**Kick-off: powered rehabilitation glove, right hand**

A regional health service lends home exercise sets to people with a weak, mildly stiff hand after a stroke. It will tender for 600 sets a year. We need the soft pneumatic glove that opens and closes the patient's digits. It is a cheap product, and price weighs most in the award.

**Given**
- The air host exists. Its one line swings between -80 and +120 kPa and vents on power failure. Its lead brings a twist-lock socket close to the hand, for a plug with a 7.8 mm nose, 10 mm long, and two lugs 11 mm across.
- Hands are 160 to 190 mm long and 70 to 90 mm wide. A long finger measures about 100 mm from knuckle to tip.

**Targets**
- Open and close all five digits under power. Summed over its joints, each digit opens to 25° or less. Each finger closes to at least 170° and the thumb to at least 110°.
- Carry 0.1 kg at each fingertip. The palm stays free to hold a ball or a glass.
- The therapist can leave any digit out of the exercise by hand, without tools.
- Mass on the hand: 250 g at most.
- Nothing stands more than 30 mm above the skin along the digits, so that the hand passes a loose sleeve.
- Duty: four 20-minute sessions a day, with a full cycle as short as 10 s, for at least a year.
- With the supply shut, pressure falls by no more than 5 kPa in a minute.
- Indoor use on damp skin. No hard part may press on the hand unpadded. Skin-contact materials to ISO 10993.
- The patient puts it on with the healthy hand.
- Local staff can replace air lines and their fittings with hand tools.

---

**What one air line has to do**

The hardest demand is opening. A weak hand after a stroke tends to curl, so a glove that only closes it is half a glove. The host offers suction as well as pressure, and I want to use both.

The load is 0.1 kg at the end of a 100 mm finger: 0.1 x 9.81 x 0.1 = 0.10 N m at the knuckle. The duty is 480 cycles a day at 10 s each, or 175,000 a year. That number will choose the material.

A flat fabric bladder along each finger would be cheapest. Under suction it only collapses and can't push a finger open. Small air cylinders with links work both ways, but they need pivots in line with the wearer's joints, and every hand differs. A bellows works both ways and has no pivot. I lay one along the back of each digit and tie it to cloth that keeps its length. Under pressure only its outer side can grow, so the digit curls. Under suction it shortens and the digit straightens. The wearer's own joints guide the motion.

**How large a bellows**

An 80 mm hand gives each finger 20 mm, so the crests are 19 mm across. The roots are 10 mm. The mean diameter of 14.5 mm gives 165 mm², so +120 kPa pushes 20 N and -80 kPa pulls 13 N. The axis stands 13 mm above the cloth's woven face, which is the line that keeps its length. Before the folds take their share, that gives 20 x 13 = 0.26 N m closing and 13 x 13 = 0.17 N m opening. A taller bellows would pull harder, but crest, cloth and knit already reach 22.5 + 2 + 1.5 = 26 mm above the skin.

Clips hold the bellows every 20 mm. A clip covers 7.5 mm, which leaves 12.5 mm for four folds. At full curl a long finger has five spans bent by 46° each. The outer side of a span must then reach 12.5 + 22.5 x 0.803 = 31 mm, and the wall of its four folds is about 38 mm long.

The folds see large strain on every cycle. Polyethylene blows cheaply but would yield at such strains. I choose a flex-fatigue copolyester elastomer of 40 Shore D, with a mean wall of 0.5 mm. Hoop stress at a crest is 0.12 x 9.5 / 0.5 = 2.3 MPa for an even wall.

**Blown in lengths, welded into one**

Extrusion blow moulding suits a thin, closed, folded shape. The bellows should be blown half curled, as the resting hand is, so that the folds work to both sides of their free shape. A whole digit is too bent for one parison. I therefore blow one length to a joint: 14 lengths of eight kinds. Each length ends in a 10.95 mm spigot that is heat-welded into the next piece. An inlet cap and a tip block close the ends. Both are the same polymer family at 72 Shore D, so that they weld too. There are 19 welds in all, made and leak-tested off the glove.

A welded actuator can't be threaded through rings. The clips are therefore acetal hooks, open toward the little finger. The mouth is 9.4 mm high and the neck 12 mm, so the soft neck flattens by 2.6 mm as it snaps in sideways. At the root the hard cap fills the neck, and there the hook itself must spring.

**Where the thrust goes**

The 20 N runs from the tip block through the woven back and its seams to the cuff, and into the clip at the root. The back is woven polyester on foam with the warp along the digit. It bears about 40 N per mm of width, and its seams a quarter of that. Beside the stud holes 11 mm of width remain in all, good for 440 N. A 17 mm seam holds 170 N.

The thrust also tips both end pieces. From the cloth's middle the lever is 14 mm, so the moment is 0.28 N m. At the root, a toe with a third stud leads it into a plate 21 mm long, whose ends press with 280 / 21 = 13 N. At the fingertip the plate is only 13 mm long, and each end carries 21.5 N. In a plate 1.2 mm thick, 21.5 x 7 = 150 N mm would mean over 100 MPa across the stud holes, and damp PA6 yields near 45 MPa. This plate is 2.2 mm thick in PA6-GF30 and sees about 40 MPa. The plates between carry no such moment and stay at 1.2 mm in plain PA6.

The clips, plates, caps and blocks are injection moulded, since one glove takes 27 of the common clip alone. The studs of clips and blocks pass through the cloth and are heat-staked flush in the plates.

**The cloth**

Stalls of stretch knit, heat-set on a last, hold the digits under the woven backs. They cover the plates there, and 3 mm foam pads cover the rest. The cuff is open in the palm. It is loop-faced neoprene, so hook tape catches anywhere on it. A wrist strap closes it, and a padded strap through the thumb's web keeps it from slipping back. The flat cloth is cut with steel-rule dies, which are cheap at 600 sets.

**Air lines and shutting off a digit**

Five valves inside one block would be neat, but that block would be a precision part of our own. I buy five small stopcocks and carry each on its tube. Their wings are 28 mm long, so neighbouring valves differ in height or tilt and their wings pass each other. A bought spring clip draws each plug into its taper. A plain stopcock would trap its air when shut, and a power failure would not vent that digit, so a patient's digit could stay clenched. I therefore take a three-way kind with a T-bored plug: a quarter turn closes the feed and lets the digit's air out through a 1.2 mm hole in the barrel.

One ABS gallery feeds five 6 x 4 mm polyurethane tubes. It lies in a two-part ABS case of about 82 x 29 x 15 mm, closed by four screws. The thumb's feed leaves at the rear and loops over the wrist, and no run is tighter than R15. A hose of under 200 mm ends in a plug for the host's socket. The case sits by hook tape on a cloth tongue and peels off for service. The glove carries no wiring.

**Building it**

Sew the back to the cuff first. While it lies open, take the digits from thumb to little finger, so that no finished clip stands before an open hook. Stake a digit's clips, stick on its pads, and fold down the free end of its back. Snap in the actuator, lay the end over the tip block's studs, and stake the tip plate. The stalls follow, then tubes, stopcocks and manifold.

**Check against the brief**

- **Opening to 25°:** met in geometry. The worst digit, the ring finger, opens to 20°.
- **Closing to 170° and 110°:** met by the hinges as drawn, with 195° for the little finger, at least 230° for the others and 125° for the thumb, but not shown on a hand. These hinges lie in the cloth, and the wearer's joints about 10 mm deeper. The cloth is cut to fit half-curled fingers, the long ones at about 98° and the little one at 55°. From there to 170° the back of a long finger grows by about 10 x 1.26 = 13 mm and that of the little finger by 20 mm, which the woven back can't give. Slack for it must be worked out before release. The torque there is to be tested.
- **0.1 kg at each fingertip:** missed by the little finger near a full fist, and otherwise to be tested. I estimate about 0.11 N m for opening near straight, and up to a tenth less where a joint's axis is skewed from its clips. That leaves no margin over the 0.10 needed. Near a full fist the folds take most of the thrust: closing may fall to about 0.07 N m on the thumb and to almost nothing on the little finger, with the long fingers in between. Before release the folds must take less of the thrust both ways: a longer wall in each span has to be worked out, which may cost some bellows area or make the blowing harder. The model does not yet have it.
- **Free palm:** met, except for cloth. The cuff covers the heel of the palm, and a strap 4 mm thick crosses it on the thumb's side.
- **Leaving a digit out:** met with a quarter turn by hand, which also vents the digit. Three-way stopcocks may prove dearer than plain ones, and larger than drawn.
- **250 g:** about 200 g, to be weighed.
- **30 mm height:** met along the digits, with up to 27 mm over the stalls and 27.5 mm over the foam pads. The stopcocks on the back of the hand stand higher than 30 mm, so the sleeve must be tried.
- **A year's duty:** to be tested, and my main worry. The blown wall may thin to about 0.2 mm at some crests, and local strain there could approach 20%. The first shots must be cut open and cycled. The root plates see about 55 MPa at their stud holes and must be cycled too. Whether the host's flow allows a 10 s cycle is also to be tested.
- **5 kPa a minute:** to be tested on every glove.
- **Padding:** met where 3 mm foam covers the plates. In the stalls only 1.5 mm of knit does, and the fingertip plate presses there with 21.5 N: the pressure on the nail has to be worked out, and foam added if it is too high. The manifold lies beyond the cuff, and its ends overhang the tongue and could touch the bare wrist: to be tested, and the tongue widened if they do.
- **ISO 10993:** to be tested, the neoprene above all. So is the hold of the pads' glue on plates and cloth when they are damp.
- **Hand sizes and one-handed donning:** to be tested. On a 70 mm hand a finger has only 17.5 mm for a 19 mm clip foot, so the clips must fan out.
- **Replacing lines and valves:** met with a screwdriver, but missed for the five inlet barbs. They are welded to the bellows, so a broken one costs an actuator; a separate barb must be designed. A worn bellows is harder, because its tip is staked.
- **Cost:** not costed. Eight blow moulds and eleven injection moulds are a heavy load on 600 gloves a year, so the price must be worked out before the tender.

design.py (build123d, millimetres) builds the pieces and their assembly, and ends with product, the parts list, where each made piece names the folder of its shop programs. Its other words: bodies: what moves as one, the first standing still; joins: how the copies of a body hold; joints: a tree, each at 0 in the pose drawn; stops: copies that meet at the end of a range; cables: drawn only; order: each copy with the way it comes from, and how far; show: about six seconds of the product at work; stands: false if it is held, hung or bolted down; mounted: what a wall, door or bench holds; slings: cloth or cord fast to two bodies; yearly: how many are made in a year; spec: the ratings, loads, sizes and flows of such a product; drives: what moves each axis; tools: tool points with their payload. Part 1 of 2:

FILE: design.py
"""Soft pneumatic rehabilitation glove for a right hand: five bellows on a sewn glove, fed from one wrist manifold."""
import math
from collections import Counter, namedtuple
from functools import cache, partial
from itertools import accumulate

from build123d import *


# ---------------------------------------------------------------- bellows and clips
PITCH = 20                      # clip to clip, along the cloth
CLIP_W, END_CLIP_W = 7.5, 6.5
SPAN = PITCH - CLIP_W           # what bends between two clips
AXIS_H = 13                     # bellows axis above the cloth
CREST_D, ROOT_D, NECK_D = 19, 10, 12
CREST_R, ROOT_LAND, FOLDS = 0.7, 0.3, 4
BELLOWS_WALL = 0.5
# Bellows, inlet caps and tip blocks are thermoplastic copolyester elastomer (TPC-ET), so that they weld to each other: a soft flex-fatigue
TPC = "copolyester"
SOFT_GRADE = "TPC-ET elastomer, 40 Shore D, flex-fatigue grade for blow moulding"
HARD_GRADE = "TPC-ET elastomer, 72 Shore D, for injection moulding"
WAIST_W, WAIST_DEPTH = 1.2, 0.2                     # the shallow groove round the middle of each neck
NECK_BORE = NECK_D - 2 * BELLOWS_WALL
BAND_D, END_BAND_D, HOOK_END = 16.5, 15.5, 50
STEP_W, STEP_DEPTH = 1.3, 0.2                       # the step round an end clip's front edge
FOOT_W, FOOT_H, CLIP_WALL, CLIP_WEB = 19, 7.5, 1.6, 1.6
BLOCK_TOE, BLOCK_BROW, BLOCK_ROUND = 7, 5, 3        # the tip block's face, before its studs at foot and crown, and the radius round it
STUD_D, STUD_X, STUD_HOLE = 2.8, 3.3, 3     # the holes are alike in cloth and plate
HEAD_D, HEAD_H = 4.2, 0.7                   # staked head, flush with its plate
PLATE_W, PLATE_T, PLATE_ENDS = 12, 1.2, (-3.5, 3.5)   # across the digit; its ends along it
TIP_PLATE_ENDS, TIP_PLATE_T = (-BLOCK_TOE, 6), 2.2    # it bears on the nail, and keeps the tip block upright against the thrust
# The end clip at a digit's root takes the whole thrust, 20 N at 14 mm over the cloth's middle. A toe with a third stud leads these 0.28 N m
# into a plate 21 long, whose ends bear 13 N on cuff and hand; the toe's stud takes 33 N and its root 15 MPa
TOE_W, TOE_L, TOE_H, TOE_TIP_H, TOE_STUD = 9, 11.5, 3, 1.8, 8.5
TOE_R = 2                                             # between the toe and the clip's web
END_PLATE_ENDS, END_PLATE_T = (-13, 8), 1.6
STUDS = [(-STUD_X, 0), (STUD_X, 0)]
END_STUDS = [*STUDS, (0, -TOE_STUD)]
CAP_FLANGE_D, CAP_FLANGE_T, CAP_PLAY, CAP_BORE = 15, 1.3, 0.15, 8.2
NECK_END = END_CLIP_W / 2 + CAP_PLAY                # a neck's mouth, behind the middle of its clip
SPIGOT_D, SPIGOT_END, SPIGOT_HOLE = NECK_BORE - 0.05, 2.5, 8   # heat-welded in a neck or a tip block; its end before the clip's middle
CLIP_BORE = NECK_D + 0.2
DRAFT = 0.6
TAPER = math.tan(math.radians(DRAFT))

# ---------------------------------------------------------------- air lines
TUBE_D, TUBE_BORE = 6, 4        # PU tube 6 x 4; it bears R15, and no run is tighter
SWELL_D = 6.8                   # the tube over a barb
BARB_D, BARB_CREST, BARB_TIP, AIRWAY = 4.4, 4.9, 3.9, 2.3   # barb for 4 mm bore
BARB_L, BARB_CONE = 6.5, 3
BARB_HOLDS = BARB_L - 1         # so far a barb holds its tube straight

# ---------------------------------------------------------------- stopcock, about the middle of its passage
COCK_D, COCK_BOTTOM, COCK_TOP = 10.5, -6.5, 6.5
COCK_RIM_D, COCK_RIM_H, COCK_SHOULDER = 11.4, 1.5, 5.5
STEM_D, STEM_SLOPE, PLUG_BORE, PLUG_FLOAT = 7, 1 / 12, 3, 0.8
VENT_D = 1.2                    # in the barrel's +x side; it lets out the air of a digit that is shut off
PIN_D, PIN_END = 5, -8.6
HUB_D, HUB_BOTTOM, HUB_TOP, HUB_HOLE, HUB_HOLE_DEPTH = 12, 9.5, 15.5, 6, 2
WING_L, WING_W, WING_H = 28, 3.9, 4
RETAINER_D, RETAINER_T, RETAINER_H = 11.5, 0.2, 1.3
STOP_D, LUG_ANGLE, COCK_TURN = 8.3, 40, 90

# ---------------------------------------------------------------- manifold, about the middle of its gallery
CASE_L, CASE_W, CASE_TOP, CASE_BOTTOM = 82, 29, 9, -6.2
ARCH_R, CASE_CHAMFER, CASE_WALL, CASE_DRAFT, CASE_PLAY = 240, 2.2, 1.8, 3, 0.35
FRONT_PORTS = {"little": -24, "ring": -4.5, "middle": 4.5, "index": 24}
REAR_PORTS = {"supply": -4.5, "thumb": 4.5}
GALLERY_D, GALLERY_BORE, GALLERY_L, PORT_SHOULDER = 8, 5.2, 60, 5
GALLERY_MOUTH = -32.5
BUNG_L, BUNG_HEAD, BUNG_WALL, BOND_GAP = 7, 1.5, 1.1, 0.03          # solvent-bonded on the bore's own taper
SCREW_AT = [(x, y) for x in (-14.5, 14.5) for y in (-8.2, 8.2)]
SCREW_D, SCREW_L, SCREW_SEAT, BOSS_D, CUP_D, CUP_BORE = 2.2, 9.5, -4.2, 4.8, 7.2, 4.8
PILOT_D, PILOT_L = 1.85, 9.5
SADDLE_X, CRADLE_T = 8.8, 1.3
GRIP_Y, GRIP_D = 6.8, 5.9       # ribs squeeze each tube's wall by a fifth, behind its barb

# ---------------------------------------------------------------- cloth
# The black cloth is loop-faced neoprene, on which hook tape catches anywhere. The grey back is woven polyester on a foam backing, with its
# warp along the digits: it bears 40 N a mm of width, its seams a quarter of that, and it takes a bellows' thrust of 20 N from the tip block to the cuff.
# So a bellows can grow only on its outer side, and curls the digit. The stalls under the back are a stretch knit.
CLOTH_T, KNIT_T, TAPE_T = 2, 1.5, 1
SQUEEZE = 0.6                                   # what staking takes out of the cloth's foam
PAD_W, PAD_T, PAD_LAP = 13, 3, 1.5              # the foam over each plate that no stall covers, and its lap past the plate's ends
PAD_CORNER, END_PAD_NOSE = 4, 6
PLATE_DEPTH = CLOTH_T - SQUEEZE
BACK_W = 17                                     # the back of a digit, under its bellows
PANEL_EDGE = 5.5                                # a panel ends so far before its clip's middle
LANE_EDGE = FOOT_W / 2 + 0.5                    # and so far beside it
WEB_R, SEAM_LAP = 2.5, 0.5                      # a seam draws two edges so far into each other
WEBS = {"little": (3, 15, -9), "ring": (4, 15, 0), "middle": (4, 15.5, 4.4)}   # the centre of the web on a finger's thumb side: clip, x, y
# A stall's outside width and depth under each clip, from the first one past the knuckle to the tip
STALLS = {"finger": [(23, 22), (25, 22), (25, 21), (24, 19.5), (21, 18)], "little": [(23, 20), (23, 20), (21, 18.5), (19.5, 17)],
          "thumb": [(22, 19), (23, 19), (22, 18)]}
SHOULDER, SQUARENESS = 0.35, (3.5, 2.2)         # it is widest at this share of its depth; a superellipse above that and another below
NOSE_L = 9                                      # its end, before the tip block's studs
BINDING_W = 6
THREAD_D, STITCH, ZIGZAG_W, ZIGZAG_STEP, OVERLOCK_D, PIPING_D = 0.4, 3, 6, 1.4, 1.6, 2
NEEDLE_GAUGE, SEAM_BITE = 2.8, 1                # the flatlock lies so far toward the cuff

# ---------------------------------------------------------------- the hand as worn
HAND = Pos(0, 0, 100)


def pose(x, y, z, yaw=0, pitch=0, roll=0):
    """A place on the hand: x toward the thumb, y toward the wrist, z out of the hand's back."""
    return Pos(x, y, z) * Rot(Z=yaw) * Rot(X=pitch) * Rot(Y=roll)


# A digit: the foot of its root clip; for each span its bend, the lean of that bend and the twist of the next clip; for each joint the span
# that lies over it, and how far it opens and closes from here; and the yaw and roll of these joints' axes. The clips fan out over the hand,
# while the wearer's fingers close side by side.
Digit = namedtuple("Digit", "root cells joints axis")
STRAIGHT, EASY, CURLED = (0, 0, 0), (15, 0, 0), (22, 0, 0)
KNUCKLE_BEND = 10
FINGER_JOINTS = {2: (-18, 62), 4: (-36, 44), 6: (-26, 26)}
DIGITS = {
    "little": Digit(pose(-26.5, 24.5, -10.5, -28.5, 6.5, -37), [STRAIGHT, STRAIGHT, (KNUCKLE_BEND, 30, 1), EASY, EASY, EASY],
                    {2: (-15, 55), 4: (-22, 50), 5: (-15, 35)}, (-23, -22)),
    "ring": Digit(pose(-17, 8.5, -1.5, -16.5, -2.5, -30), [STRAIGHT, (KNUCKLE_BEND, 26, 0), STRAIGHT, (24, 10, 10), CURLED, CURLED, CURLED], FINGER_JOINTS, (-17, -10)),
    "middle": Digit(pose(1.5, -4, 6, -8.5, -6, -9.5), [STRAIGHT, (KNUCKLE_BEND, 38, 0), STRAIGHT, CURLED, CURLED, CURLED, CURLED], FINGER_JOINTS, (-14, -10)),
    "index": Digit(pose(26, -0.5, 5.5, -2.5, -8, 9.5), [STRAIGHT, (KNUCKLE_BEND, 50, 0), STRAIGHT, (22, -13, -13), CURLED, CURLED, CURLED], FINGER_JOINTS, (-12, -5)),
    "thumb": Digit(pose(51, 10, -11, 18, 12.5, 44), [STRAIGHT, STRAIGHT, (KNUCKLE_BEND, -12, -8), (15, -12, -12), (15, 0, -10)],
                   {2: (-15, 40), 4: (-22, 45)}, (22, 48)),
}
# Neighbouring stopcocks stand at different heights, so that their wings pass each other in every setting
COCKS = {"little": pose(-26, 53.9, 0.9, -5, -1, 41), "ring": pose(-5.4, 52, 14.3, -18.5, -3.5, -24.5), "middle": pose(7, 58.8, 11, -9, -6.5, -19),
         "index": pose(27.7, 51.5, 11.5, 3, -1, -11.5), "thumb": pose(54.8, 38.4, 3.9, 3.5, 12.5, 35.5)}
MANIFOLD = pose(5.2, 96.3, 3, -6, -14.5, -13)
THUMB_LOOP = [(19, 132, -5), (38, 141, -4), (56, 130, -1), (62, 100, 3), (57, 64, 7)]
HOSE_RUN = [(-4, 127, -12), (-20, 127, -30), (-32, 106, -48), (-44, 82, -76), (-54, 62, -94)]
HOSE_END = pose(-62, 38, -94, -18)

PALM = pose(22, 30, -49, 0, 0, 176)
ULNAR_SIDE = pose(-35, 30, -27, -28, 0, -100)
RADIAL_SIDE = pose(58, 30, -30, 15, 0, 104)
CUFF_RADII = [21, 14, 16, 26, 40, 20, 15, 12]   # palm, side, little, ring, middle, index, thumb, side, palm
CUFF_EDGE = Plane((20, 59, 0), z_dir=(0.03, 1, 0.2))
SEAM = Plane((0, -29.5, 7), z_dir=(0.23, 1, 0))
WEB_EDGE = 5                                    # between index finger and thumb the cuff runs on to so far past the index finger's third clip
PALM_EDGE_Y, PALM_GAP = 8, 2                    # the palm is open in front of this
TAB = pose(46, 11.5, 6, 1, -4, 12)
TAB_W, TAB_T, TAB_L, TAB_END, SLEEVE_T, PATCH_W, PATCH_L = 22, 4, 32, 3, 1, 15, 30
# The strap's way from its tab through the web to the palm: the place of its middle, its width, and the depth of its pucker
STRAP = [(TAB * Pos(0, -TAB_L, TAB_T / 2), TAB_W, 0), (pose(46.5, -41, 11.5, 3, 0, 12), 26, 0), (pose(46, -54, 7, 8, 0, 10), 28, 6),
         (pose(45, -58, -3, 11), 26, 0), (pose(44.5, -53, -14, 10), 20, 0), (pose(41, -39, -24, 5), 16, 0), (pose(36, -16, -38, 0, 0, -4), 16, 0)]
STRAP_LAP, STRAP_LAP_X, STRAP_LAP_W = 22, 33, 18          # its end, sewn inside the palm
PUCKER = [-0.4, 0.35, -0.1, -1, -0.45, -0.05, -0.35]      # across the strap, from the index finger to the thumb
PATCH = Pos(-3, -13)                            # the hook tape under the tab
LOOP_W, LOOP_T, LOOP = 10, 4, Pos(-0.7, 0, -CLOTH_T)   # the pad on the cuff that it catches
STRAP_W = 34
TONGUE_W, TONGUE_PATCH_W, TONGUE_PATCH_L = 18, 24, 22


# ================================================================ where the digits' pieces lie
def turn(point, axis, degrees):
    return Location(point) * Location((0, 0, 0), axis, degrees) * Location(-Vector(point))


def spot(place, x=0, y=0, z=0):
    return (place * Pos(x, y, z)).position


def along_cell(bend, s):
    """The place on a cell's axis, s along the cloth from the middle of its rear clip."""
    share = min(max((s - CLIP_W / 2) / SPAN, 0), 1)
    if not bend:
        return Pos(0, -s, 0)
    radius = SPAN / math.radians(bend) + AXIS_H + CLOTH_T / 2
    return Pos(0, -CLIP_W / 2, -radius) * Rot(X=bend * share) * Pos(0, CLIP_W / 2 + share * SPAN - s, radius)


def bore_of(seat):
    return seat * Pos(0, 0, AXIS_H)


def next_seat(cell):
    """From the foot of one clip to the foot of the next."""
    bend, lean, twist = cell
    return Pos(0, 0, AXIS_H) * Rot(Y=lean) * along_cell(bend, PITCH) * Rot(Y=twist - lean) * Pos(0, 0, -AXIS_H)


def seats_of(digit):
    seats = [digit.root]
    for cell in digit.cells:
        seats.append(seats[-1] * next_seat(cell))
    return seats


SEATS = {name: seats_of(digit) for name, digit in DIGITS.items()}
LONG = ("ring", "middle", "index")
FINGERS = ("little", *LONG)


def stud_places(seat, end=False):
    return [seat * Pos(x, y) for x, y in (END_STUDS if end else STUDS)]


# ================================================================ cloth: cut flat, and rolled round the hand
Bend = namedtuple("Bend", "start way axis radius angle")   # in the flat; radius at mid-thickness; + rolls toward the hand


class Drape:
    """A flat cloth laid over a row of planes, and rolled round each edge where two of them meet."""

    def __init__(self, places, radii, thickness):
        planes = [Plane(p) for p in places]
        self.thickness, self.facets, self.bends = thickness, [places[0]], []
        for a, b, radius in zip(planes, planes[1:], radii):
            way = (b.z_dir - a.z_dir * a.z_dir.dot(b.z_dir)).normalized()
            reach, sign = (b.origin - a.origin).dot(b.z_dir) / way.dot(b.z_dir), 1
            if reach < 0:
                way, reach, sign = -way, -reach, -1
            angle, back = math.radians(a.z_dir.get_angle(b.z_dir)), self.facets[-1].inverse()
            start = spot(back, *(a.origin + way * (reach - radius * math.tan(angle / 2))))
            way = spot(back, *way) - back.position
            self.bends.append(Bend(Vector(start.X, start.Y), Vector(way.X, way.Y).normalized(), Vector(-way.Y, way.X).normalized(), radius, sign * angle))
            self.facets.append(self.rolled(len(self.bends) - 1, radius * angle))

    def rolled(self, k, w):
        """Where the flat lies at w into its k-th bend."""
        bend = self.bends[k]
        radius = math.copysign(bend.radius, bend.angle)
        return self.facets[k] * turn(bend.start - Vector(0, 0, radius), bend.axis, math.degrees(w / radius)) * Location(-bend.way * w)

    def locate(self, point):
        """A point's place in the flat, with its height above the cloth's middle as Z."""
        found = []
        for k, facet in enumerate(self.facets):
            p = spot(facet.inverse(), *point)
            before = self.bends[k - 1] if k else None
            w = (p - self.bends[k].start).dot(self.bends[k].way) if k < len(self.bends) else -1
            if w > 0:
                bend = self.bends[k]
                w = bend.radius * math.atan2(w, bend.radius + math.copysign(1, bend.angle) * p.Z)
                if w <= bend.radius * abs(bend.angle):
                    found.append(spot(self.rolled(k, w).inverse(), *point))
            elif not before or (p - before.start).dot(before.way) >= before.radius * abs(before.angle):
                found.append(p)
        return min(found, key=lambda p: abs(p.Z))

    def flat(self, point, facet=None):
        p = self.locate(point) if facet is None else spot(self.facets[facet].inverse(), *point)
        return Vector(p.X, p.Y)

    def worn(self, point, height=0):
        """Where a point of the flat lies on the hand."""
        for k, bend in enumerate(self.bends):
            w = (point - bend.start).dot(bend.way)
            if w < bend.radius * abs(bend.angle):
                return spot(self.rolled(k, max(w, 0)), point.X, point.Y, height)
        return spot(self.facets[-1], point.X, point.Y, height)

    def across(self, plane, k, steps=4):
        """Points of the flat at which a plane cuts the k-th bend."""
        bend, points = self.bends[k], []
        for step in range(steps + 1):
            w = bend.radius * abs(bend.angle) * step / steps
            foot, place = bend.start + bend.way * w, self.rolled(k, w)
            a, b = ((spot(place, *p) - plane.origin).dot(plane.z_dir) for p in (foot, foot + bend.axis))
            points.append(foot + bend.axis * (a / (a - b)))
        return points


Pattern = namedtuple("Pattern", "drape outline holes")


def outline(*runs, corners=()):
    """A flat outline. A run is a point, or a list of points on one curve; corners: (point, radius)."""
    runs = [run if isinstance(run, list) else [run] for run in runs]
    with BuildSketch() as sketch:
        with BuildLine():
            for run, following in zip(runs, runs[1:] + runs[:1]):
                if len(run) == 3:
                    ThreePointArc(*run)
                elif len(run) > 3:
                    Spline(*run)
                if (run[-1] - following[0]).length > 1e-6:
                    Line(run[-1], following[0])
        make_face()
        for point, radius in corners:
            fillet(sketch.vertices().sort_by_distance(point)[0], radius)
    return sketch.face()


def parted(faces, point, way):
    parts = [part for face in faces for part in face.split(Plane(point, z_dir=way), keep=Keep.ALL)]
    ahead = [(part.center() - point).dot(way) > 0 for part in parts]
    return [p for p, a in zip(parts, ahead) if not a], [p for p, a in zip(parts, ahead) if a]


def rolled_part(drape, k, face):
    """A strip of the flat that lies in the k-th bend, lofted through its sections."""
    bend, half = drape.bends[k], drape.thickness / 2
    local = lambda p: ((Vector(p) - bend.start).dot(bend.way), (Vector(p) - bend.start).dot(bend.axis))
    corners = [local(v) for v in face.vertices()]
    rims = [[local(p) for p in edge.positions([n / 40 for n in range(41)])] for edge in face.edges()]
    first, last = min(corners)[0], max(corners)[0]
    steps, sections = max(3, math.ceil(math.degrees((last - first) / bend.radius) / 7)), []
    for step in range(steps + 1):
        w = first + (last - first) * step / steps
        if step in (0, steps):
            ends = [v for u, v in corners if abs(u - w) < 1e-4]
        else:
            ends = [p[1] + (q[1] - p[1]) * (w - p[0]) / (q[0] - p[0]) for rim in rims for p, q in zip(rim, rim[1:]) if (p[0] < w) != (q[0] < w)]
        low, high = min(ends), max(max(ends), min(ends) + 0.05)
        points = [bend.start + bend.way * w + bend.axis * v + Vector(0, 0, z) for v, z in ((low, -half), (high, -half), (high, half), (low, half))]
        sections.append(Wire.make_polygon([spot(drape.rolled(k, w), *p) for p in points]))
    return Solid.make_loft(sections)


def cloth(pattern):
    """A cut pattern as it lies on the hand, with its stud holes."""
    drape, rest, parts = pattern.drape, [pattern.outline], []
    slab = lambda face, facet: facet * Solid.extrude(Pos(0, 0, -drape.thickness / 2) * face, (0, 0, drape.thickness))
    for k, bend in enumerate(drape.bends):
        flats, rest = parted(rest, bend.start, bend.way)
        parts += [slab(face, drape.facets[k]) for face in flats]
        width, done = bend.radius * abs(bend.angle), 0
        marks = sorted((Vector(v) - bend.start).dot(bend.way) for face in rest for v in face.vertices())
        for w in [w for w in marks if w < width - 0.3] + [width]:
            if w > done + 0.3 or w == width:
                strips, rest = parted(rest, bend.start + bend.way * w, bend.way)
                parts, done = parts + [rolled_part(drape, k, face) for face in strips], w
    parts += [slab(face, drape.facets[-1]) for face in rest]
    with BuildPart() as piece:
        add(parts[0].fuse(*parts[1:], tol=1e-3) if parts[1:] else parts[0])
        if pattern.holes:
            with Locations(*pattern.holes):
                Cylinder(STUD_HOLE / 2, 4 * CLOTH_T, mode=Mode.SUBTRACT)
    return piece.part


def under(seat, depth=CLOTH_T / 2):
    return seat * Pos(0, 0, -depth)


def foot_corner(seat, x, y=-PANEL_EDGE):
    """A point in the cloth's middle, by default on the seam before a clip."""
    return spot(seat, x, y, -CLOTH_T / 2)


def on_plane(place, x, y):
    """The point of a plane that lies over or under x, y."""
    plane = Plane(place)
    return Vector(x, y, plane.origin.Z - ((x - plane.origin.X) * plane.z_dir.X + (y - plane.origin.Y) * plane.z_dir.Y) / plane.z_dir.Z)


def zero(f, low, high):
    rising = f(high) > f(low)
    for _ in range(22):
        middle = (low + high) / 2
        low, high = (low, middle) if (f(middle) > 0) == rising else (middle, high)
    return low


# ---------------------------------------------------------------- cuff and straps
CUFF_PLANES = [PALM, ULNAR_SIDE, *(under(digit.root) for digit in DIGITS.values()), RADIAL_SIDE, PALM]
CUFF = Drape(CUFF_PLANES, CUFF_RADII, CLOTH_T)
KNUCKLES = {name: seats[2] for name, seats in SEATS.items()}   # the last clip on the hand's back
ON_CUFF = {name: 2 if name in LONG else 3 for name in DIGITS}   # so many of a digit's clips stand on the cuff
NEXT = dict(zip(FINGERS, FINGERS[1:]))                          # the finger on the thumb's side


def seam_point(seat, x):
    """Where the seam between cuff and back panel crosses a lane, x beside its clips."""
    return foot_corner(seat, x, zero(lambda y: (foot_corner(seat, x, y) - SEAM.origin).dot(SEAM.z_dir), -60, 60))


def palm_point(x, y, drop=0):
    return on_plane(PALM * Pos(0, 0, drop), x, y)


def cuff_edge_y(x):
    return zero(lambda y: (palm_point(x, y) - CUFF_EDGE.origin).dot(CUFF_EDGE.z_dir), 0, 100)


ULNAR_END_X, RADIAL_END_X = PALM.position.X - PALM_GAP / 2, PALM.position.X + PALM_GAP / 2


def seam_line():
    """The seam with the grey back, in the cuff's flat, from the index finger to the ring finger."""
    first, last = (CUFF.flat(seam_point(SEATS[name][1], x)) for name, x in (("index", LANE_EDGE), ("ring", -LANE_EDGE)))
    return [first, *(CUFF.across(SEAM, k, 2)[::-1] for k in (4, 3)), last]


@cache
def cuff_pattern():
    little, index, thumb = KNUCKLES["little"], KNUCKLES["index"], KNUCKLES["thumb"]
    ulnar_front, radial_front = CUFF.flat(palm_point(ULNAR_END_X, PALM_EDGE_Y), 0), CUFF.flat(palm_point(RADIAL_END_X, PALM_EDGE_Y), -1)
    web = [CUFF.flat(foot_corner(thumb, -LANE_EDGE - 3), 6), CUFF.flat(foot_corner(thumb, -22, -9), 6), CUFF.flat(foot_corner(index, LANE_EDGE + 3, -WEB_EDGE))]
    radial = [CUFF.flat(palm_point(RADIAL_END_X + 20, PALM_EDGE_Y), -1), CUFF.flat(foot_corner(thumb, 26, 14), 6), CUFF.flat(foot_corner(thumb, LANE_EDGE + 5), 6)]
    ulnar = [CUFF.flat(foot_corner(little, -LANE_EDGE - 4), 2), CUFF.flat(spot(ULNAR_SIDE, y=-39), 1), CUFF.flat(palm_point(ULNAR_END_X - 26, PALM_EDGE_Y), 0)]
    face = outline(
        CUFF.flat(palm_point(ULNAR_END_X, cuff_edge_y(ULNAR_END_X)), 0), *(CUFF.across(CUFF_EDGE, k) for k in range(len(CUFF.bends))),
        CUFF.flat(palm_point(RADIAL_END_X, cuff_edge_y(RADIAL_END_X)), -1), radial_front,
        radial, web, *seam_line(), CUFF.flat(foot_corner(little, LANE_EDGE), 2), ulnar, ulnar_front,
        corners=[(ulnar_front, 5), (radial_front, 5), (ulnar[-1], 12)])
    return Pattern(CUFF, face, [hole for name, seats in SEATS.items() for k, seat in enumerate(seats[:ON_CUFF[name]]) for hole in stud_places(seat, k == 0)])


def make_cuff():
    return cloth(cuff_pattern())


@cache
def binding_pattern():
    lift = (CLOTH_T + TAPE_T) / 2
    drape = Drape([p * Pos(0, 0, lift) for p in CUFF_PLANES], [r + lift for r in CUFF_RADII], TAPE_T)
    edges = [[drape.flat(palm_point(ULNAR_END_X, cuff_edge_y(ULNAR_END_X) - back, lift), 0),
              *(drape.across(CUFF_EDGE.offset(-back), k) for k in range(len(drape.bends))),
              drape.flat(palm_point(RADIAL_END_X, cuff_edge_y(RADIAL_END_X) - back, lift), -1)] for back in (0, BINDING_W)]
    return Pattern(drape, outline(*edges[0], *(run[::-1] if isinstance(run, list) else run for run in edges[1][::-1])), [])


def make_cuff_binding():
    return cloth(binding_pattern())


def tape_pattern(width, length, thickness):
    corners = [Vector(x * width / 2, y * length / 2) for x, y in ((-1, -1), (1, -1), (1, 1), (-1, 1))]
    return Pattern(Drape([Pos(0, 0, -thickness / 2)], [], thickness), outline(*corners, corners=[(p, 1.5) for p in corners]), [])


def make_hook_patch():
    return cloth(tape_pattern(PATCH_W, PATCH_L, CLOTH_T))


def loop_pad_pattern():
    return tape_pattern(LOOP_W, PATCH_L, LOOP_T)


def make_loop_pad():
    return cloth(loop_pad_pattern())


def make_manifold_patch():
    return cloth(tape_pattern(TONGUE_PATCH_W, TONGUE_PATCH_L, CLOTH_T))


def strap_curve(width, pucker):
    """The middle of the strap's thickness, across one section."""
    reach = (width - TAB_T) / 2
    return Edge.make_spline([Vector(reach * (2 * k / (len(PUCKER) - 1) - 1), 0, pucker * depth) for k, depth in enumerate(PUCKER)])


def strap_section(place, width, pucker, half):
    """A flattened tube, so thick to each side of its middle."""
    middle, shares = strap_curve(width, pucker), [k / 10 for k in range(11)]
    beside = lambda share, degrees: middle @ share + (middle % share).rotate(Axis.Y, degrees) * half
    top, bottom = ([beside(share, degrees) for share in shares] for degrees in (-90, 90))
    return place * Face(Wire([Edge.make_spline(top, parameters=shares), Edge.make_three_point_arc(top[-1], beside(1, 0), bottom[-1]),
                              Edge.make_spline(bottom[::-1], parameters=shares), Edge.make_three_point_arc(bottom[0], beside(0, 180), top[0])]))


@cache
def strap_rows():
    """The strap's way from its tab to the palm, and for each row the share of that way, the cross direction, the width and the pucker."""
    rows = [*STRAP, (Pos(palm_point(STRAP_LAP_X, PALM_EDGE_Y, -(CLOTH_T + TAB_T) / 2)) * Rot(Y=-4), STRAP_LAP_W, 0)]
    points = [place.position for place, width, pucker in rows]
    lengths = [0, *accumulate((b - a).length for a, b in zip(points, points[1:]))]
    path = Edge.make_spline(points, [-Plane(TAB).y_dir, Vector(0, 1, 0)], parameters=lengths, scale=False)
    return path, [(length / lengths[-1], Plane(place).x_dir, width, pucker) for length, (place, width, pucker) in zip(lengths, rows)]


def strap_station(share):
    """Place, width and pucker at a share of the strap's way."""
    path, rows = strap_rows()
    a, b = next((a, b) for a, b in zip(rows, rows[1:]) if share <= b[0])
    blend = (1 - math.cos(math.pi * (share - a[0]) / (b[0] - a[0]))) / 2
    across, width, pucker = (p + (q - p) * blend for p, q in zip(a[1:], b[1:]))
    up = (path % share).cross(across)
    return Plane(path @ share, x_dir=up.cross(path % share), z_dir=up).location, width, pucker


def strap_blade(half, beyond=0, steps=24):
    """The strap's outside, or the blade inside it, from its round end to its cut one."""
    sections, tab = [strap_section(*strap_station(k / steps), half) for k in range(steps + 1)], TAB * Pos(0, TAB_END, TAB_T / 2)
    with BuildPart() as blade:
        with BuildSketch(Plane(tab * Rot(X=90))):
            SlotCenterToCenter(TAB_W - TAB_T, 2 * half)
            split(bisect_by=Plane.YZ)
        revolve(axis=Axis(tab.position, Plane(tab).z_dir), revolution_arc=180)
        extrude(sections[0], TAB_END + TAB_L, dir=Plane(tab).y_dir)
        loft(sections)
        extrude(sections[-1], STRAP_LAP + beyond, dir=(0, 1, 0))
    return blade.part


def make_web_strap():
    """A padded sleeve, sewn flat and heat-set on a blade: it leaves the palm, puckers as it turns through the thumb's web, and ends in the tab."""
    outside, inside = strap_blade(TAB_T / 2), strap_blade(TAB_T / 2 - SLEEVE_T, beyond=1)
    with BuildPart() as strap:
        add(outside)
        add(inside, mode=Mode.SUBTRACT)
    return strap.part


WRIST_STRAP = PALM * Pos(0, 2, CLOTH_T / 2)   # on the palm's outside, over its gap
WRIST_PATCH = WRIST_STRAP * Pos(16, 0, CLOTH_T)


@cache
def wrist_strap_pattern():
    """Sewn to the cuff on the thumb's side of the palm; its hook tape catches on the other."""
    sewn, ramp, free = (WRIST_STRAP * Pos(x, 0, z) * Rot(Y=slope) for x, z, slope in ((-15, CLOTH_T / 2, 0), (0, CLOTH_T, -14), (15, 1.5 * CLOTH_T, 0)))
    drape, half = Drape([sewn, ramp, free], [12, 12], CLOTH_T), STRAP_W / 2
    root, end = ([drape.flat(spot(place, x, y), k) for y in (-half, half)] for place, x, k in ((sewn, -6, 0), (free, 18, -1)))
    return Pattern(drape, outline(*root, *end[::-1], corners=[(p, 9) for p in end]), [])


def make_wrist_strap():
    return cloth(wrist_strap_pattern())


PAD = MANIFOLD * Pos(0, 0, CASE_BOTTOM - 0.1)


@cache
def tongue_pattern():
    """Sewn flat on the cuff behind the middle finger's bellows; the manifold's patch catches on its free end."""
    lane, top = DIGITS["middle"].root * Pos(0, 30, CLOTH_T / 2), PAD * Pos(0, 0, -1.5 * CLOTH_T)
    foot, head = on_plane(lane, 6, 66), on_plane(top, 5, 80)
    ramp = Plane(foot, z_dir=(Plane(lane).x_dir + Plane(top).x_dir).cross(head - foot)).location
    drape = Drape([lane, ramp, top], [15, 15], CLOTH_T)
    half, wide, reach = TONGUE_W / 2, TONGUE_PATCH_W / 2 + 2, TONGUE_PATCH_L / 2 + 1
    rear = [drape.flat(spot(top, x, y), -1) for x, y in ((-half, -reach), (-wide, 2 - reach), (-wide, reach), (wide, reach), (wide, 2 - reach), (half, -reach))]
    front = [drape.flat(on_plane(lane, x, 36), 0) for x in (15, 0)]
    return Pattern(drape, outline(*rear, *front, corners=[(p, 3) for p in rear[2:4]]), [])


def make_manifold_tongue():
    return cloth(tongue_pattern())


def thread(points):
    """Sewing thread through (point, the way that the seam runs there)."""
    with BuildPart() as run:
        for point, ahead in points:
            with BuildSketch(Plane(point, x_dir=ahead.cross(Vector(0, 0, 1)), z_dir=ahead)):
                Rectangle(THREAD_D * 1.6, THREAD_D)
        loft(ruled=True)
    return run.part


def on_top(point):
    """Where a stitch lies, on the cuff or on the grey panel before the seam."""
    if (point - SEAM.origin).dot(SEAM.z_dir) > 0:
        return CUFF.worn(CUFF.flat(point), CLOTH_T / 2)
    name = [LONG[0], *(name for name in LONG if spot(KNUCKLES[name].inverse(), *point).X > -LANE_EDGE)][-1]
    return on_plane(KNUCKLES[name], point.X, point.Y)


def make_seam_stitching():
    """The flatlock seam between grey back and cuff: three needle rows across a zigzag cover thread, which bites into both cloths."""
    seam = Wire.make_polygon([p for run in seam_line() for p in (run if isinstance(run, list) else [run])], close=False)
    count, stations, rise = round(seam.length / ZIGZAG_STEP), [], Vector(0, 0, THREAD_D / 4)
    for k in range(1, count):
        here, ahead = (CUFF.worn(seam @ ((k + step) / count), CLOTH_T / 2) + SEAM.z_dir * SEAM_BITE for step in (0, 0.5))
        stations.append((here, (ahead - here).normalized()))
    zigzag = [(on_top(here + SEAM.z_dir * ZIGZAG_W * (k % 2 - 0.5)) + rise, ahead) for k, (here, ahead) in enumerate(stations)]
    rows = [thread([(on_top(here + SEAM.z_dir * NEEDLE_GAUGE * row) + 2 * rise, ahead) for here, ahead in stations[::2]]) for row in (-1, 0, 1)]
    with BuildPart() as stitching:
        add([thread(zigzag), *rows])
    return stitching.part


def make_box_stitching():
    """The running stitch that holds the hook tape under the tab."""
    corners = [Vector(x * (PATCH_W / 2 - 0.5), y * (PATCH_L / 2 - 0.5), TAB_T) for x, y in ((-1, -1), (1, -1), (1, 1), (-1, 1), (-1, -1))]
    points = []
    for a, b in zip(corners, corners[1:]):
        count, ahead = round((b - a).length / STITCH), (b - a).normalized()
        points += [(a + (b - a) * ((k + share) / count) + Vector(0, 0, rise), ahead) for k in range(count) for share, rise in ((0.2, -0.4), (0.3, 0.1), (0.7, 0.1), (0.8, -0.4))]
    return thread(points)


# ---------------------------------------------------------------- the grey back, and the stalls under it
SPAN_ROLL = 6   # the length of cloth that takes a span's bend


def lane(seats):
    """The cloth under a row of clips."""
    angles = [math.radians(Plane(a).z_dir.get_angle(Plane(b).z_dir)) for a, b in zip(seats, seats[1:])]
    return Drape([under(seat) for seat in seats], [SPAN_ROLL / angle for angle in angles], CLOTH_T)


def row(*cells):
    return seats_of(Digit(Location(), cells, None, None))


@cache
def knuckle_drape(name):
    return lane(SEATS[name][3 if name in LONG else 2:5])


def on_panel(name, clip, x, y=0):
    """A point of a knuckle panel's flat, from one of its clips."""
    return knuckle_drape(name).flat(foot_corner(SEATS[name][clip], x, y), max(clip - (3 if name in LONG else 2), 0))


def web_curve(name):
    """The round web on a finger's thumb side, in its panel's flat, toward the next finger."""
    clip, x, y = WEBS[name]
    return [on_panel(name, clip, x - WEB_R * math.cos(a), y + WEB_R * math.sin(a)) for a in (0, math.pi / 2, math.pi)]


def side_seam(name):
    """The ends of the seam between a finger's panel and the next one, in its flat: at the cuff, and at the web."""
    drape, other, x = knuckle_drape(name), KNUCKLES[NEXT[name]], SEAM_LAP - LANE_EDGE
    start = drape.flat(seam_point(other, x), 0)
    ahead = (drape.flat(foot_corner(other, x, -SPAN), 0) - start).normalized()
    return [start, start + ahead * (web_curve(name)[2] - start).dot(ahead)]


@cache
def knuckle_pattern(name):
    """From the cuff over the knuckle. A finger's panel takes in the back of the hand as far as the next bellows, and the web."""
    drape, at, half = knuckle_drape(name), partial(on_panel, name), BACK_W / 2
    rear = lambda x: drape.flat(seam_point(KNUCKLES[name], x) if name in LONG else foot_corner(KNUCKLES[name], x), 0)
    outer, inner = [rear(-LANE_EDGE), at(3, -LANE_EDGE), at(4, -LANE_EDGE, CLIP_W / 2)], [rear(LANE_EDGE), at(3, LANE_EDGE), at(4, LANE_EDGE, CLIP_W / 2)]
    if name in NEXT:
        inner = [rear(LANE_EDGE)] * (name not in LONG) + [*side_seam(name), web_curve(name)[::-1]]
    if name == "index":
        outer[1:] = [drape.flat(knuckle_drape("middle").worn(side_seam("middle")[1] - Vector(SEAM_LAP, 0)))]
    face = outline(*outer, at(4, -half, -PANEL_EDGE), at(4, half, -PANEL_EDGE), *(run[::-1] if isinstance(run, list) else run for run in inner[::-1]))
    return Pattern(drape, face, [hole for seat in SEATS[name][ON_CUFF[name]:5] for hole in stud_places(seat)])


@cache
def back_pattern(*cells, tip=False):
    """The back of a digit under some spans, from the seam before one clip to the seam before another, or to the tip."""
    seats, half = row(*cells), BACK_W / 2
    drape = lane(seats)
    front = [drape.flat(foot_corner(seats[-1], x, -BLOCK_TOE if tip else -PANEL_EDGE), -1) for x in (half, -half)]
    face = outline(Vector(-half, -PANEL_EDGE), Vector(half, -PANEL_EDGE), *front, corners=[(p, BLOCK_ROUND) for p in front if tip])
    return Pattern(drape, face, [hole for seat in seats[1:] for hole in stud_places(seat)])


def make_little_panel():
    return cloth(knuckle_pattern("little"))


def make_ring_panel():
    return cloth(knuckle_pattern("ring"))


def make_middle_panel():
    return cloth(knuckle_pattern("middle"))


def make_index_panel():
    return cloth(knuckle_pattern("index"))


def make_thumb_panel():
    return cloth(knuckle_pattern("thumb"))


def make_finger_back():
    return cloth(back_pattern(CURLED, CURLED))


def make_fingertip_back():
    return cloth(back_pattern(CURLED, tip=True))


def make_little_back():
    return cloth(back_pattern(EASY))


def make_little_tip_back():
    return cloth(back_pattern(EASY, tip=True))


def make_thumb_back():
    return cloth(back_pattern(DIGITS["thumb"].cells[-1], tip=True))


def stall_section(place, width, depth, inset=0, scale=1):
    """Flat under the back and round under the digit."""
    shoulder, points = SHOULDER * depth, []
    for step in range(20):
        across, up = math.sin(math.radians(18 * step)), math.cos(math.radians(18 * step))
        height, power = (shoulder, SQUARENESS[0]) if up > 0 else (depth - shoulder, SQUARENESS[1])
        reach = scale * (abs(across) ** power + abs(up) ** power) ** (-1 / power)
        points.append(Vector(reach * across * (width / 2 - inset), 0, reach * up * (height - inset) - shoulder - CLOTH_T))
    return place * Face(Wire([Edge.make_spline(points, periodic=True)]))


# A stall's clips from the knuckle's on, and the plane of its mouth, which slopes forward toward the palm as a web does
STALL_SEATS = {"finger": SEATS["middle"][3:], "little": SEATS["little"][3:], "thumb": SEATS["thumb"][3:]}
MOUTHS = {kind: STALL_SEATS[kind][0] * pose(0, y, -CLOTH_T, 0, slope) for kind, y, slope in (("finger", -8, -5), ("little", -8, -5), ("thumb", 6, -5))}
FINGERTIP_SEAM = 36   # a long finger's tip is sewn on so far under the mouth's top, and square to the mouth
LITTLE_TIP_SEAM = 34  # the little finger's so far ahead of its mouth


@cache
def stall_last(kind, inset=0):
    """A digit, from behind its stall's mouth to its round tip, about that mouth."""
    seats, sizes, back = STALL_SEATS[kind], STALLS[kind], MOUTHS[kind].inverse()
    first = seats[0] * next_seat(EASY).inverse()
    sections = [stall_section(back * seat, *size, inset) for seat, size in zip([first, *seats], [sizes[0], *sizes])]
    nose = [stall_section(back * seats[-1] * Pos(0, -(NOSE_L - inset) * math.sin(a)), *sizes[-1], inset, math.cos(a)) for a in map(math.radians, (20, 40, 60, 75, 87))]
    with BuildPart() as last:
        loft(sections)
        loft([sections[-1], *nose])
        split(bisect_by=Plane(back * under(seats[-1], CLOTH_T + TIP_PLATE_T - PLATE_T + inset)), keep=Keep.BOTTOM)   # a flat under the tip plate
    return last.part


def stall(kind, low=(-50, -150, -100), high=(50, 0, 50)):
    """Knit tube, heat-set on a last and cut to length."""
    outside, inside = stall_last(kind), stall_last(kind, KNIT_T)
    with BuildPart() as knit:
        add(outside)
        add(inside, mode=Mode.SUBTRACT)
        with Locations(low):
            Box(*(Vector(high) - low), align=Align.MIN, mode=Mode.INTERSECT)
    return knit.part


def make_finger_stall():
    return stall("finger", low=(-50, -150, -FINGERTIP_SEAM))


def make_fingertip_stall():
    return stall("finger", high=(50, 0, -FINGERTIP_SEAM))


def make_little_stall():
    return stall("little", low=(-50, -LITTLE_TIP_SEAM, -100))


def make_little_tip_stall():
    return stall("little", high=(50, -LITTLE_TIP_SEAM, 50))


def make_thumb_stall():
    return stall("thumb")


def oblong(width, ends, nose, corner):
    """An oblong along the digit, with a radius for its front corners and one for its rear ones."""
    with BuildSketch() as sketch:
        with Locations((0, ends[0])):
            Rectangle(width, ends[1] - ends[0], align=(Align.CENTER, Align.MIN))
        fillet(sketch.vertices().group_by(Axis.Y)[0], nose)
        fillet(sketch.vertices().group_by(Axis.Y)[-1], corner)
    return sketch.sketch


def pad_ends(plate_ends):
    return plate_ends[0] - PAD_LAP, plate_ends[1] + PAD_LAP


def plate_pad(plate_ends, nose):
    """Knit-faced, self-adhesive foam between a backing plate and the skin; the plate sinks into it."""
    plan = oblong(PAD_W, pad_ends(plate_ends), nose, PAD_CORNER)
    with BuildPart() as pad:
        extrude(plan, -PAD_T)
    return pad.part


def make_plate_pad():
    return plate_pad(PLATE_ENDS, PAD_CORNER)


def make_end_pad():
    return plate_pad(END_PLATE_ENDS, END_PAD_NOSE)


# ================================================================ bellows
# A bellows is blown in soft TPC elastomer, half curled as the resting hand is. The parison of a whole one would burst in so bent a mould,
# so it is blown in one length to a joint, and each length's spigot is heat-welded in the next one's neck, inside a clip
def along_bellows(cells, span, s):
    """The place on the axis of a length of bellows, s into one of its spans."""
    place, turned = Location(), 0
    for n, (bend, lean, twist) in enumerate(cells[:span + 1]):
        place, turned = place * Rot(Y=turned + lean) * along_cell(bend, s if n == span else PITCH) * Rot(Y=-turned - lean), turned + twist
    return place


def necks(cells):
    return [Location(), *(along_bellows(cells, span, PITCH) for span in range(len(cells)))]


def root_cells(name):
    """The first length of a digit's bellows runs from its root over the knuckle."""
    return DIGITS[name].cells[:4]

def bellows_skin(cells, wall=0):
    """The rings of a length of bellows, from its open neck to its spigot; with a wall, those of the room inside it."""
    ring = lambda place, d, ahead=0: Plane(place * Rot(X=90)).offset(ahead) * Face(Wire.make_circle(d / 2 - wall))
    waist = lambda place, d: [ring(place, d, -WAIST_W / 2), ring(place, d - 2 * WAIST_DEPTH), ring(place, d, WAIST_W / 2)]
    fold, shoulder, crest_r = SPAN / FOLDS, CLIP_W / 2 + 0.05 + 0.6 * wall, CREST_R - 0.85 * wall
    round_root = [math.radians(a) for a in ((-70, -20, 20, 70) if wall else (-70, 70))]   # the wall runs evenly round each root
    (*rears, end), rings = necks(cells), []
    for n, neck in enumerate(rears):
        if wall and not n:   # the open neck is countersunk to its rim
            rings += [ring(neck, NECK_D + 6 * wall, -NECK_END - 2 * wall), ring(neck, NECK_D, wall - NECK_END)]
        else:
            rings.append(ring(neck, NECK_D, -shoulder if n else -NECK_END - BELLOWS_WALL))
        rings += [*waist(neck, NECK_D), ring(neck, NECK_D, shoulder)]
        for k in range(FOLDS):
            crest, root = (along_bellows(cells, n, CLIP_W / 2 + (k + share) * fold) for share in (0.5, 1))
            rings += [ring(crest, CREST_D - 2 * crest_r * (1 - math.cos(a)), crest_r * math.sin(a)) for a in map(math.radians, range(-70, 71, 35))]
            if k < FOLDS - 1:
                rings += [ring(root, ROOT_D + 2 * wall * (1 - math.cos(a)), math.copysign(ROOT_LAND / 2, a) + wall * math.sin(a)) for a in round_root]
    return rings + [ring(end, SPIGOT_D, -shoulder), *waist(end, SPIGOT_D), ring(end, SPIGOT_D, SPIGOT_END - 0.7 - wall / 3), ring(end, SPIGOT_D - 1, SPIGOT_END - wall)]


def bellows(cells):
    """Groups of four folds between necks; the spigot's end is drilled open."""
    outside, inside = bellows_skin(cells), bellows_skin(cells, BELLOWS_WALL)
    with BuildPart() as length:
        loft(outside, ruled=True)
        loft(inside, ruled=True, mode=Mode.SUBTRACT)
        with Locations(necks(cells)[-1] * Pos(0, -SPIGOT_END) * Rot(X=90)):
            Cylinder(SPIGOT_HOLE / 2, 4 * BELLOWS_WALL, mode=Mode.SUBTRACT)
    return length.part


def make_little_bellows():
    return bellows(root_cells("little"))


def make_ring_bellows():
    return bellows(root_cells("ring"))


def make_middle_bellows():
    return bellows(root_cells("middle"))


def make_index_bellows():
    return bellows(root_cells("index"))


def make_thumb_bellows():
    return bellows(root_cells("thumb"))


def make_curled_bellows():
    return bellows([CURLED, CURLED])


def make_tip_bellows():
    return bellows([CURLED])


def make_easy_bellows():
    return bellows([EASY])


def barb_profile(root):
    """(radius, length) of a hose barb whose shoulder lies at root."""
    crest = root + BARB_L - BARB_CONE
    return [(BARB_D / 2 + 0.04, root), (BARB_D / 2, crest), (BARB_CREST / 2, crest), (BARB_TIP / 2, root + BARB_L)]


CAP_FACE = NECK_END + CAP_FLANGE_T


def make_inlet_cap():
    """A barb on a spigot; the flange between them bears on the end clip under vacuum."""
    r, mouth, rim = SPIGOT_D / 2, -SPIGOT_END, CAP_FLANGE_D / 2
    with BuildPart() as cap:
        with BuildSketch():
            Polygon((AIRWAY / 2 + 0.1, NECK_END), (CAP_BORE / 2 - 0.1, NECK_END), (CAP_BORE / 2, mouth), (r - 0.4, mouth + 0.04), (r, mouth + 0.7),
                    (r, -WAIST_W / 2), (r - WAIST_DEPTH, 0), (r, WAIST_W / 2), (r, NECK_END - 0.04), (rim, NECK_END + 0.02), (rim, CAP_FACE - 0.3),
                    (rim - 0.3, CAP_FACE - 0.1), *barb_profile(CAP_FACE), (AIRWAY / 2, CAP_FACE + BARB_L), align=None)
        revolve(axis=Axis.Y)
    return cap.part


# ================================================================ clips
def sector(radius, middle, sweep):
    with BuildSketch() as sketch:
        with BuildLine():
            arc = CenterArc((0, 0), radius, middle - sweep / 2, sweep)
            Polyline(arc @ 1, (0, 0), arc @ 0)
        make_face()
    return sketch.sketch


def polar(radius, degrees):
    """A point of a clip's profile, so many degrees from the crown toward the little finger."""
    return Vector(0, AXIS_H) + Vector(0, radius).rotate(Axis.Z, degrees)


def flank(radius):
    """How far from the crown a band runs out into the straight side of its foot."""
    return math.degrees(math.atan2(AXIS_H, FOOT_W / 2) - math.acos(radius / math.hypot(AXIS_H, FOOT_W / 2))) + 90


def upright(sketch, ahead=0):
    """A profile stood across the digit, facing its tip."""
    face = sketch.face()
    return Plane.XZ.offset(ahead) * (face if face.normal_at().Z > 0 else -face)


def studs(places, plate_t, staked):
    length, head = PLATE_DEPTH + plate_t, HEAD_H * (HEAD_D ** 2 + HEAD_D * STUD_D + STUD_D ** 2) / (3 * STUD_D ** 2)
    with BuildPart() as pins:
        with Locations(*((x, y, 0.5) for x, y in places)):
            Cylinder(STUD_D / 2, 0.5 + length + (0 if staked else head - HEAD_H), align=(Align.CENTER, Align.CENTER, Align.MAX))
        if staked:
            with Locations(*((x, y, -length) for x, y in places)):
                Cone(HEAD_D / 2, STUD_D / 2, HEAD_H, align=(Align.CENTER, Align.CENTER, Align.MIN))
    return pins.part


def hook(end=False, staked=True):
    """A hook on a cored foot, open toward the little finger: a bellows' neck snaps in and out sideways. Its studs pass cloth and plate."""
    width, band = (END_CLIP_W, END_BAND_D) if end else (CLIP_W, BAND_D)
    r, foot, bore, side = band / 2, FOOT_W / 2, CLIP_BORE, flank(band / 2)
    with BuildSketch() as profile:
        with BuildLine():
            Polyline(polar(r, -side), (foot, 0), (-foot, 0), (-foot, FOOT_H), (0, FOOT_H), (0, AXIS_H), polar(r, HOOK_END))
            ThreePointArc(polar(r, HOOK_END), polar(r, 0), polar(r, -side))
        make_face()
        with Locations((0, AXIS_H)):
            Circle(bore / 2, mode=Mode.SUBTRACT)
        fillet([v for v in profile.vertices() if abs(v.X) > foot - 0.01], 0.6)
    with BuildSketch() as core:
        inner, roof = foot - CLIP_WALL, FOOT_H - CLIP_WALL
        Polygon((-inner, CLIP_WALL), (inner, CLIP_WALL), (r - CLIP_WALL, AXIS_H), (0, AXIS_H), (0, roof), (-inner, roof), align=None)
        with Locations((0, AXIS_H)):
            Circle(bore / 2 + CLIP_WALL, mode=Mode.SUBTRACT)
        fillet(core.vertices(), 0.4)
    crown = sector(band, 90 + (HOOK_END + 5 - side) / 2, HOOK_END + 5 + side)
    pins = studs(END_STUDS, END_PLATE_T, staked) if end else studs(STUDS, PLATE_T, staked)
    with BuildPart() as clip:
        extrude(upright(profile), width / 2, taper=DRAFT)
        extrude(-upright(core, width / 2), (width - CLIP_WEB) / 2, taper=1, mode=Mode.SUBTRACT)
        mirror(about=Plane.XZ)
        if end:
            with BuildSketch(Plane.XZ.offset(width / 2)), Locations((0, AXIS_H)):
                add(crown)
                Circle(r - STEP_DEPTH, mode=Mode.SUBTRACT)
            extrude(amount=-STEP_W, mode=Mode.SUBTRACT)
            for ahead, toe_w, toe_h in ((0, TOE_W, TOE_H), (TOE_L, TOE_W - 2, TOE_TIP_H)):
                with BuildSketch(Plane.XZ.offset(ahead)), Locations((0, ahead * TAPER)):
                    Rectangle(toe_w, toe_h, align=(Align.CENTER, Align.MIN))
            loft()
            fillet([e for e in clip.edges(Select.NEW) if abs(e.center().Y + CLIP_WEB / 2) < 0.01], TOE_R)
        add(pins)
    return clip.part


def make_clip():
    return hook()


def make_end_clip():
    return hook(end=True)


def block_core():
    """The pocket under a tip block's socket."""
    foot, top = FOOT_W / 2 - CLIP_WALL, BAND_D / 2 - CLIP_WALL
    with BuildSketch() as core:
        Polygon((-foot, CLIP_WALL), (foot, CLIP_WALL), (top, AXIS_H), (-top, AXIS_H), align=None)
        with Locations((0, AXIS_H)):
            Circle(NECK_BORE / 2 + CLIP_WALL, mode=Mode.SUBTRACT)
        fillet(core.vertices(), 0.4)
    return core.sketch


def tip_block(staked=True):
    """A closed, rounded arch that ends a bellows: the spigot is welded in its blind socket."""
    r, foot, side, rear = BAND_D / 2, FOOT_W / 2, flank(BAND_D / 2), CLIP_W / 2 - 0.2
    with BuildSketch() as profile:
        with BuildLine():
            Polyline(polar(r, -side), (foot, 0), (-foot, 0), polar(r, side))
            ThreePointArc(polar(r, side), polar(r, 0), polar(r, -side))
        make_face()
    core = block_core()
    face, pins = Plane((0, -BLOCK_TOE, 0), z_dir=(0, AXIS_H + r, BLOCK_BROW - BLOCK_TOE)), studs(STUDS, TIP_PLATE_T, staked)
    with BuildPart() as block:
        extrude(upright(profile), BLOCK_TOE + 1, taper=DRAFT)
        split(bisect_by=face)
        fillet(block.faces().sort_by(Axis.Y)[0].edges().sort_by(Axis.Z)[1:], BLOCK_ROUND)
        extrude(-upright(profile), rear, taper=DRAFT)
        extrude(upright(core, -rear), rear + BLOCK_TOE - BLOCK_ROUND, taper=1, mode=Mode.SUBTRACT)
        with Locations(Pos(0, rear, AXIS_H) * Rot(X=90)):
            Cone(NECK_BORE / 2 + 0.06, NECK_BORE / 2 - 0.02, rear + SPIGOT_END + 0.2, align=(Align.CENTER, Align.CENTER, Align.MIN), mode=Mode.SUBTRACT)
        add(pins)
    return block.part


def make_tip_block():
    return tip_block()


def backing(ends, thickness, nose, holes):
    plan = oblong(PLATE_W, ends, nose - 1, PAD_CORNER - 1)
    with BuildPart() as plate:
        extrude(plan, -thickness)
        fillet(plate.edges().group_by(Axis.Z)[0], 0.6)
        with Locations(*(Pos(x, y, -thickness) * Rot(X=180) for x, y in holes)):
            CounterSinkHole(STUD_HOLE / 2, (HEAD_D + 0.02) / 2, counter_sink_angle=90)
    return plate.part


def make_backing_plate():
    return backing(PLATE_ENDS, PLATE_T, PAD_CORNER, STUDS)


def make_tip_plate():
    return backing(TIP_PLATE_ENDS, TIP_PLATE_T, END_PAD_NOSE, STUDS)


def make_end_plate():
    return backing(END_PLATE_ENDS, END_PLATE_T, END_PAD_NOSE, END_STUDS)


# ================================================================ stopcocks: bought, ready greased and leak-tested
def seat_r(z):
    """The radius of the taper in which the plug turns."""
    return STEM_D / 2 + z * STEM_SLOPE


def airway(length):
    """A passage from the origin along +z to a barb's tip, drafted for its core pin."""
    return Solid.make_cone(AIRWAY / 2 - length * TAPER, AIRWAY / 2, length)


def make_stopcock_body():
    """A barrel with two barbs and a vent; the plug's two lugs turn a quarter between the two teeth of its crown."""
    teeth = [sector(COCK_RIM_D / 2 - 0.05, COCK_TURN / 2 + side, 180 - COCK_TURN - LUG_ANGLE) for side in (90, 270)]
    r, rim, bore = COCK_D / 2, COCK_RIM_D / 2, Pos(0, 0, STEM_D / 3) * airway(COCK_SHOULDER + BARB_L - STEM_D / 3)
    with BuildPart() as body:
        with BuildSketch(Plane.XZ):
            Polygon((0, COCK_BOTTOM), (r - 0.4, COCK_BOTTOM), (r - 0.1, COCK_BOTTOM + 0.3), (r, 0), (r, COCK_TOP - COCK_RIM_H), (rim, COCK_TOP - COCK_RIM_H),
                    (rim, COCK_TOP), (0, COCK_TOP), align=None)
        revolve(axis=Axis.Z)
        with BuildSketch(Plane.XY.offset(COCK_TOP)):
            add(teeth)
            Circle(STOP_D / 2, mode=Mode.SUBTRACT)
        extrude(amount=HUB_BOTTOM - COCK_TOP - PLUG_FLOAT)
        with BuildSketch():
            half = [(SWELL_D / 2 - 0.4, COCK_SHOULDER), *barb_profile(COCK_SHOULDER)]
            Polygon(*half, (0, half[-1][1]), (0, -half[-1][1]), *((x, -y) for x, y in half[::-1]), align=None)
        revolve(axis=Axis.Y)
        with BuildSketch(Plane.XZ):
            Polygon((0, COCK_BOTTOM), *((seat_r(z), z) for z in (COCK_BOTTOM, COCK_TOP)), (0, COCK_TOP), align=None)
        revolve(axis=Axis.Z, mode=Mode.SUBTRACT)
        with Locations(Rot(X=90), Rot(X=-90)):
            add(bore, mode=Mode.SUBTRACT)
        Cylinder(VENT_D / 2, COCK_D, rotation=(0, 90, 0), align=(Align.CENTER, Align.CENTER, Align.MIN), mode=Mode.SUBTRACT)
    return body.part


def make_stopcock_plug():
    """A T-bored taper under a wing handle; the wings point along the through bore. Shut, its branch joins the digit to the vent."""
    lugs = [sector(COCK_RIM_D / 2 - 0.1, side, LUG_ANGLE) for side in (0, 180)]
    wing, low, high = HUB_TOP - WING_H, COCK_BOTTOM + PLUG_FLOAT, COCK_TOP - PLUG_FLOAT
    with BuildPart() as plug:
        with BuildSketch(Plane.XY.offset(HUB_TOP)):
            Circle(HUB_D / 2)
            Polygon(*((x * (WING_W / 2 + spread), y * WING_L / 2) for x, y, spread in ((1, -1, -0.15), (1, 0, 0.15), (1, 1, -0.15), (-1, 1, -0.15), (-1, 0, 0.15), (-1, -1, -0.15))), align=None)
        extrude(amount=-WING_H)
        fillet([e for e in plug.edges().filter_by(Axis.Z) if 3 < abs(e.center().Y) < HUB_D / 2], 2.5)
        fillet([e for e in plug.edges().filter_by(Axis.Z) if abs(e.center().Y) > WING_L / 2 - 0.01], 1.2)
        fillet(plug.edges().group_by(Axis.Z)[-1], 0.6)
        with BuildSketch(Plane.YZ):   # the wings thin toward their tips
            Polygon((0, wing), (-WING_L, wing + 1), (-WING_L, wing - 1), (WING_L, wing - 1), (WING_L, wing + 1), align=None)
        extrude(amount=HUB_D, both=True, mode=Mode.SUBTRACT)
        with BuildSketch(Plane.XZ):
            Polygon((0, PIN_END), (PIN_D / 2 - 0.4, PIN_END), (PIN_D / 2, PIN_END + 0.5), (PIN_D / 2, low), (seat_r(low), low), (seat_r(high), high),
                    (seat_r(high), HUB_BOTTOM - 0.05), (HUB_D / 2 - 0.3, HUB_BOTTOM + 0.05), (HUB_D / 2 - 0.1, wing + 0.3), (0, wing + 0.3), align=None)
        revolve(axis=Axis.Z)
        with BuildSketch(Plane.XY.offset(HUB_BOTTOM + 0.2)):
            add(lugs)
        extrude(amount=COCK_TOP + PLUG_FLOAT - HUB_BOTTOM - 0.2)
        with BuildSketch(Plane.XZ):   # the dimple in the hub
            Polygon((0, HUB_TOP), (0, HUB_TOP - HUB_HOLE_DEPTH), (HUB_HOLE / 2 - 0.2, HUB_TOP - HUB_HOLE_DEPTH), (HUB_HOLE / 2, HUB_TOP), align=None)
        revolve(axis=Axis.Z, mode=Mode.SUBTRACT)
        Cylinder(PLUG_BORE / 2, 2 * STEM_D, rotation=(90, 0, 0), mode=Mode.SUBTRACT)
        Cylinder(PLUG_BORE / 2, STEM_D, rotation=(0, -90, 0), align=(Align.CENTER, Align.CENTER, Align.MIN), mode=Mode.SUBTRACT)
    return plug.part


def make_retainer():
    """The stopcock's spring clip, which draws the taper into its seat."""
    rim, root, tip = RETAINER_D / 2, PIN_D / 2 + 1.6, PIN_D / 2
    with BuildPart() as retainer:
        with BuildSketch(Plane.XZ):
            Polygon((rim, 0), (root, 0), (tip, RETAINER_T - RETAINER_H), (tip, -RETAINER_H), (root + 0.1, -RETAINER_T), (rim, -RETAINER_T), align=None)
        revolve(axis=Axis.Z)
        with PolarLocations(0, 6):
            Box(root - 0.1, 0.5, 4, align=(Align.MIN, Align.CENTER, Align.CENTER), mode=Mode.SUBTRACT)
    return retainer.part


# ================================================================ manifold
def arch(top):
    """All that lies under the manifold's arch, whose crown is at top."""
    return Pos(0, 0, CASE_TOP - ARCH_R) * Rot(X=90) * Solid.make_cylinder(ARCH_R - CASE_TOP + top, 200, Plane.XY.offset(-100))


def oval(inset, top, edge=0):
    """The manifold's outline, inset and drafted, up to the arch."""
    low = CASE_BOTTOM - 8
    lean = (CASE_TOP + 1 - low) * math.tan(math.radians(CASE_DRAFT))
    with BuildPart() as solid:
        with BuildSketch(Plane.XY.offset(low)):
            SlotOverall(CASE_L - 2 * inset + lean, CASE_W - 2 * inset + lean)
        extrude(amount=CASE_TOP + 1 - low, taper=CASE_DRAFT)
        add(arch(top), mode=Mode.INTERSECT)
        if edge:
            chamfer([e for e in solid.edges() if e.bounding_box().min.Z > low + 1], edge)
    return solid.part


def cover_outside():
    return oval(0, CASE_TOP, CASE_CHAMFER)
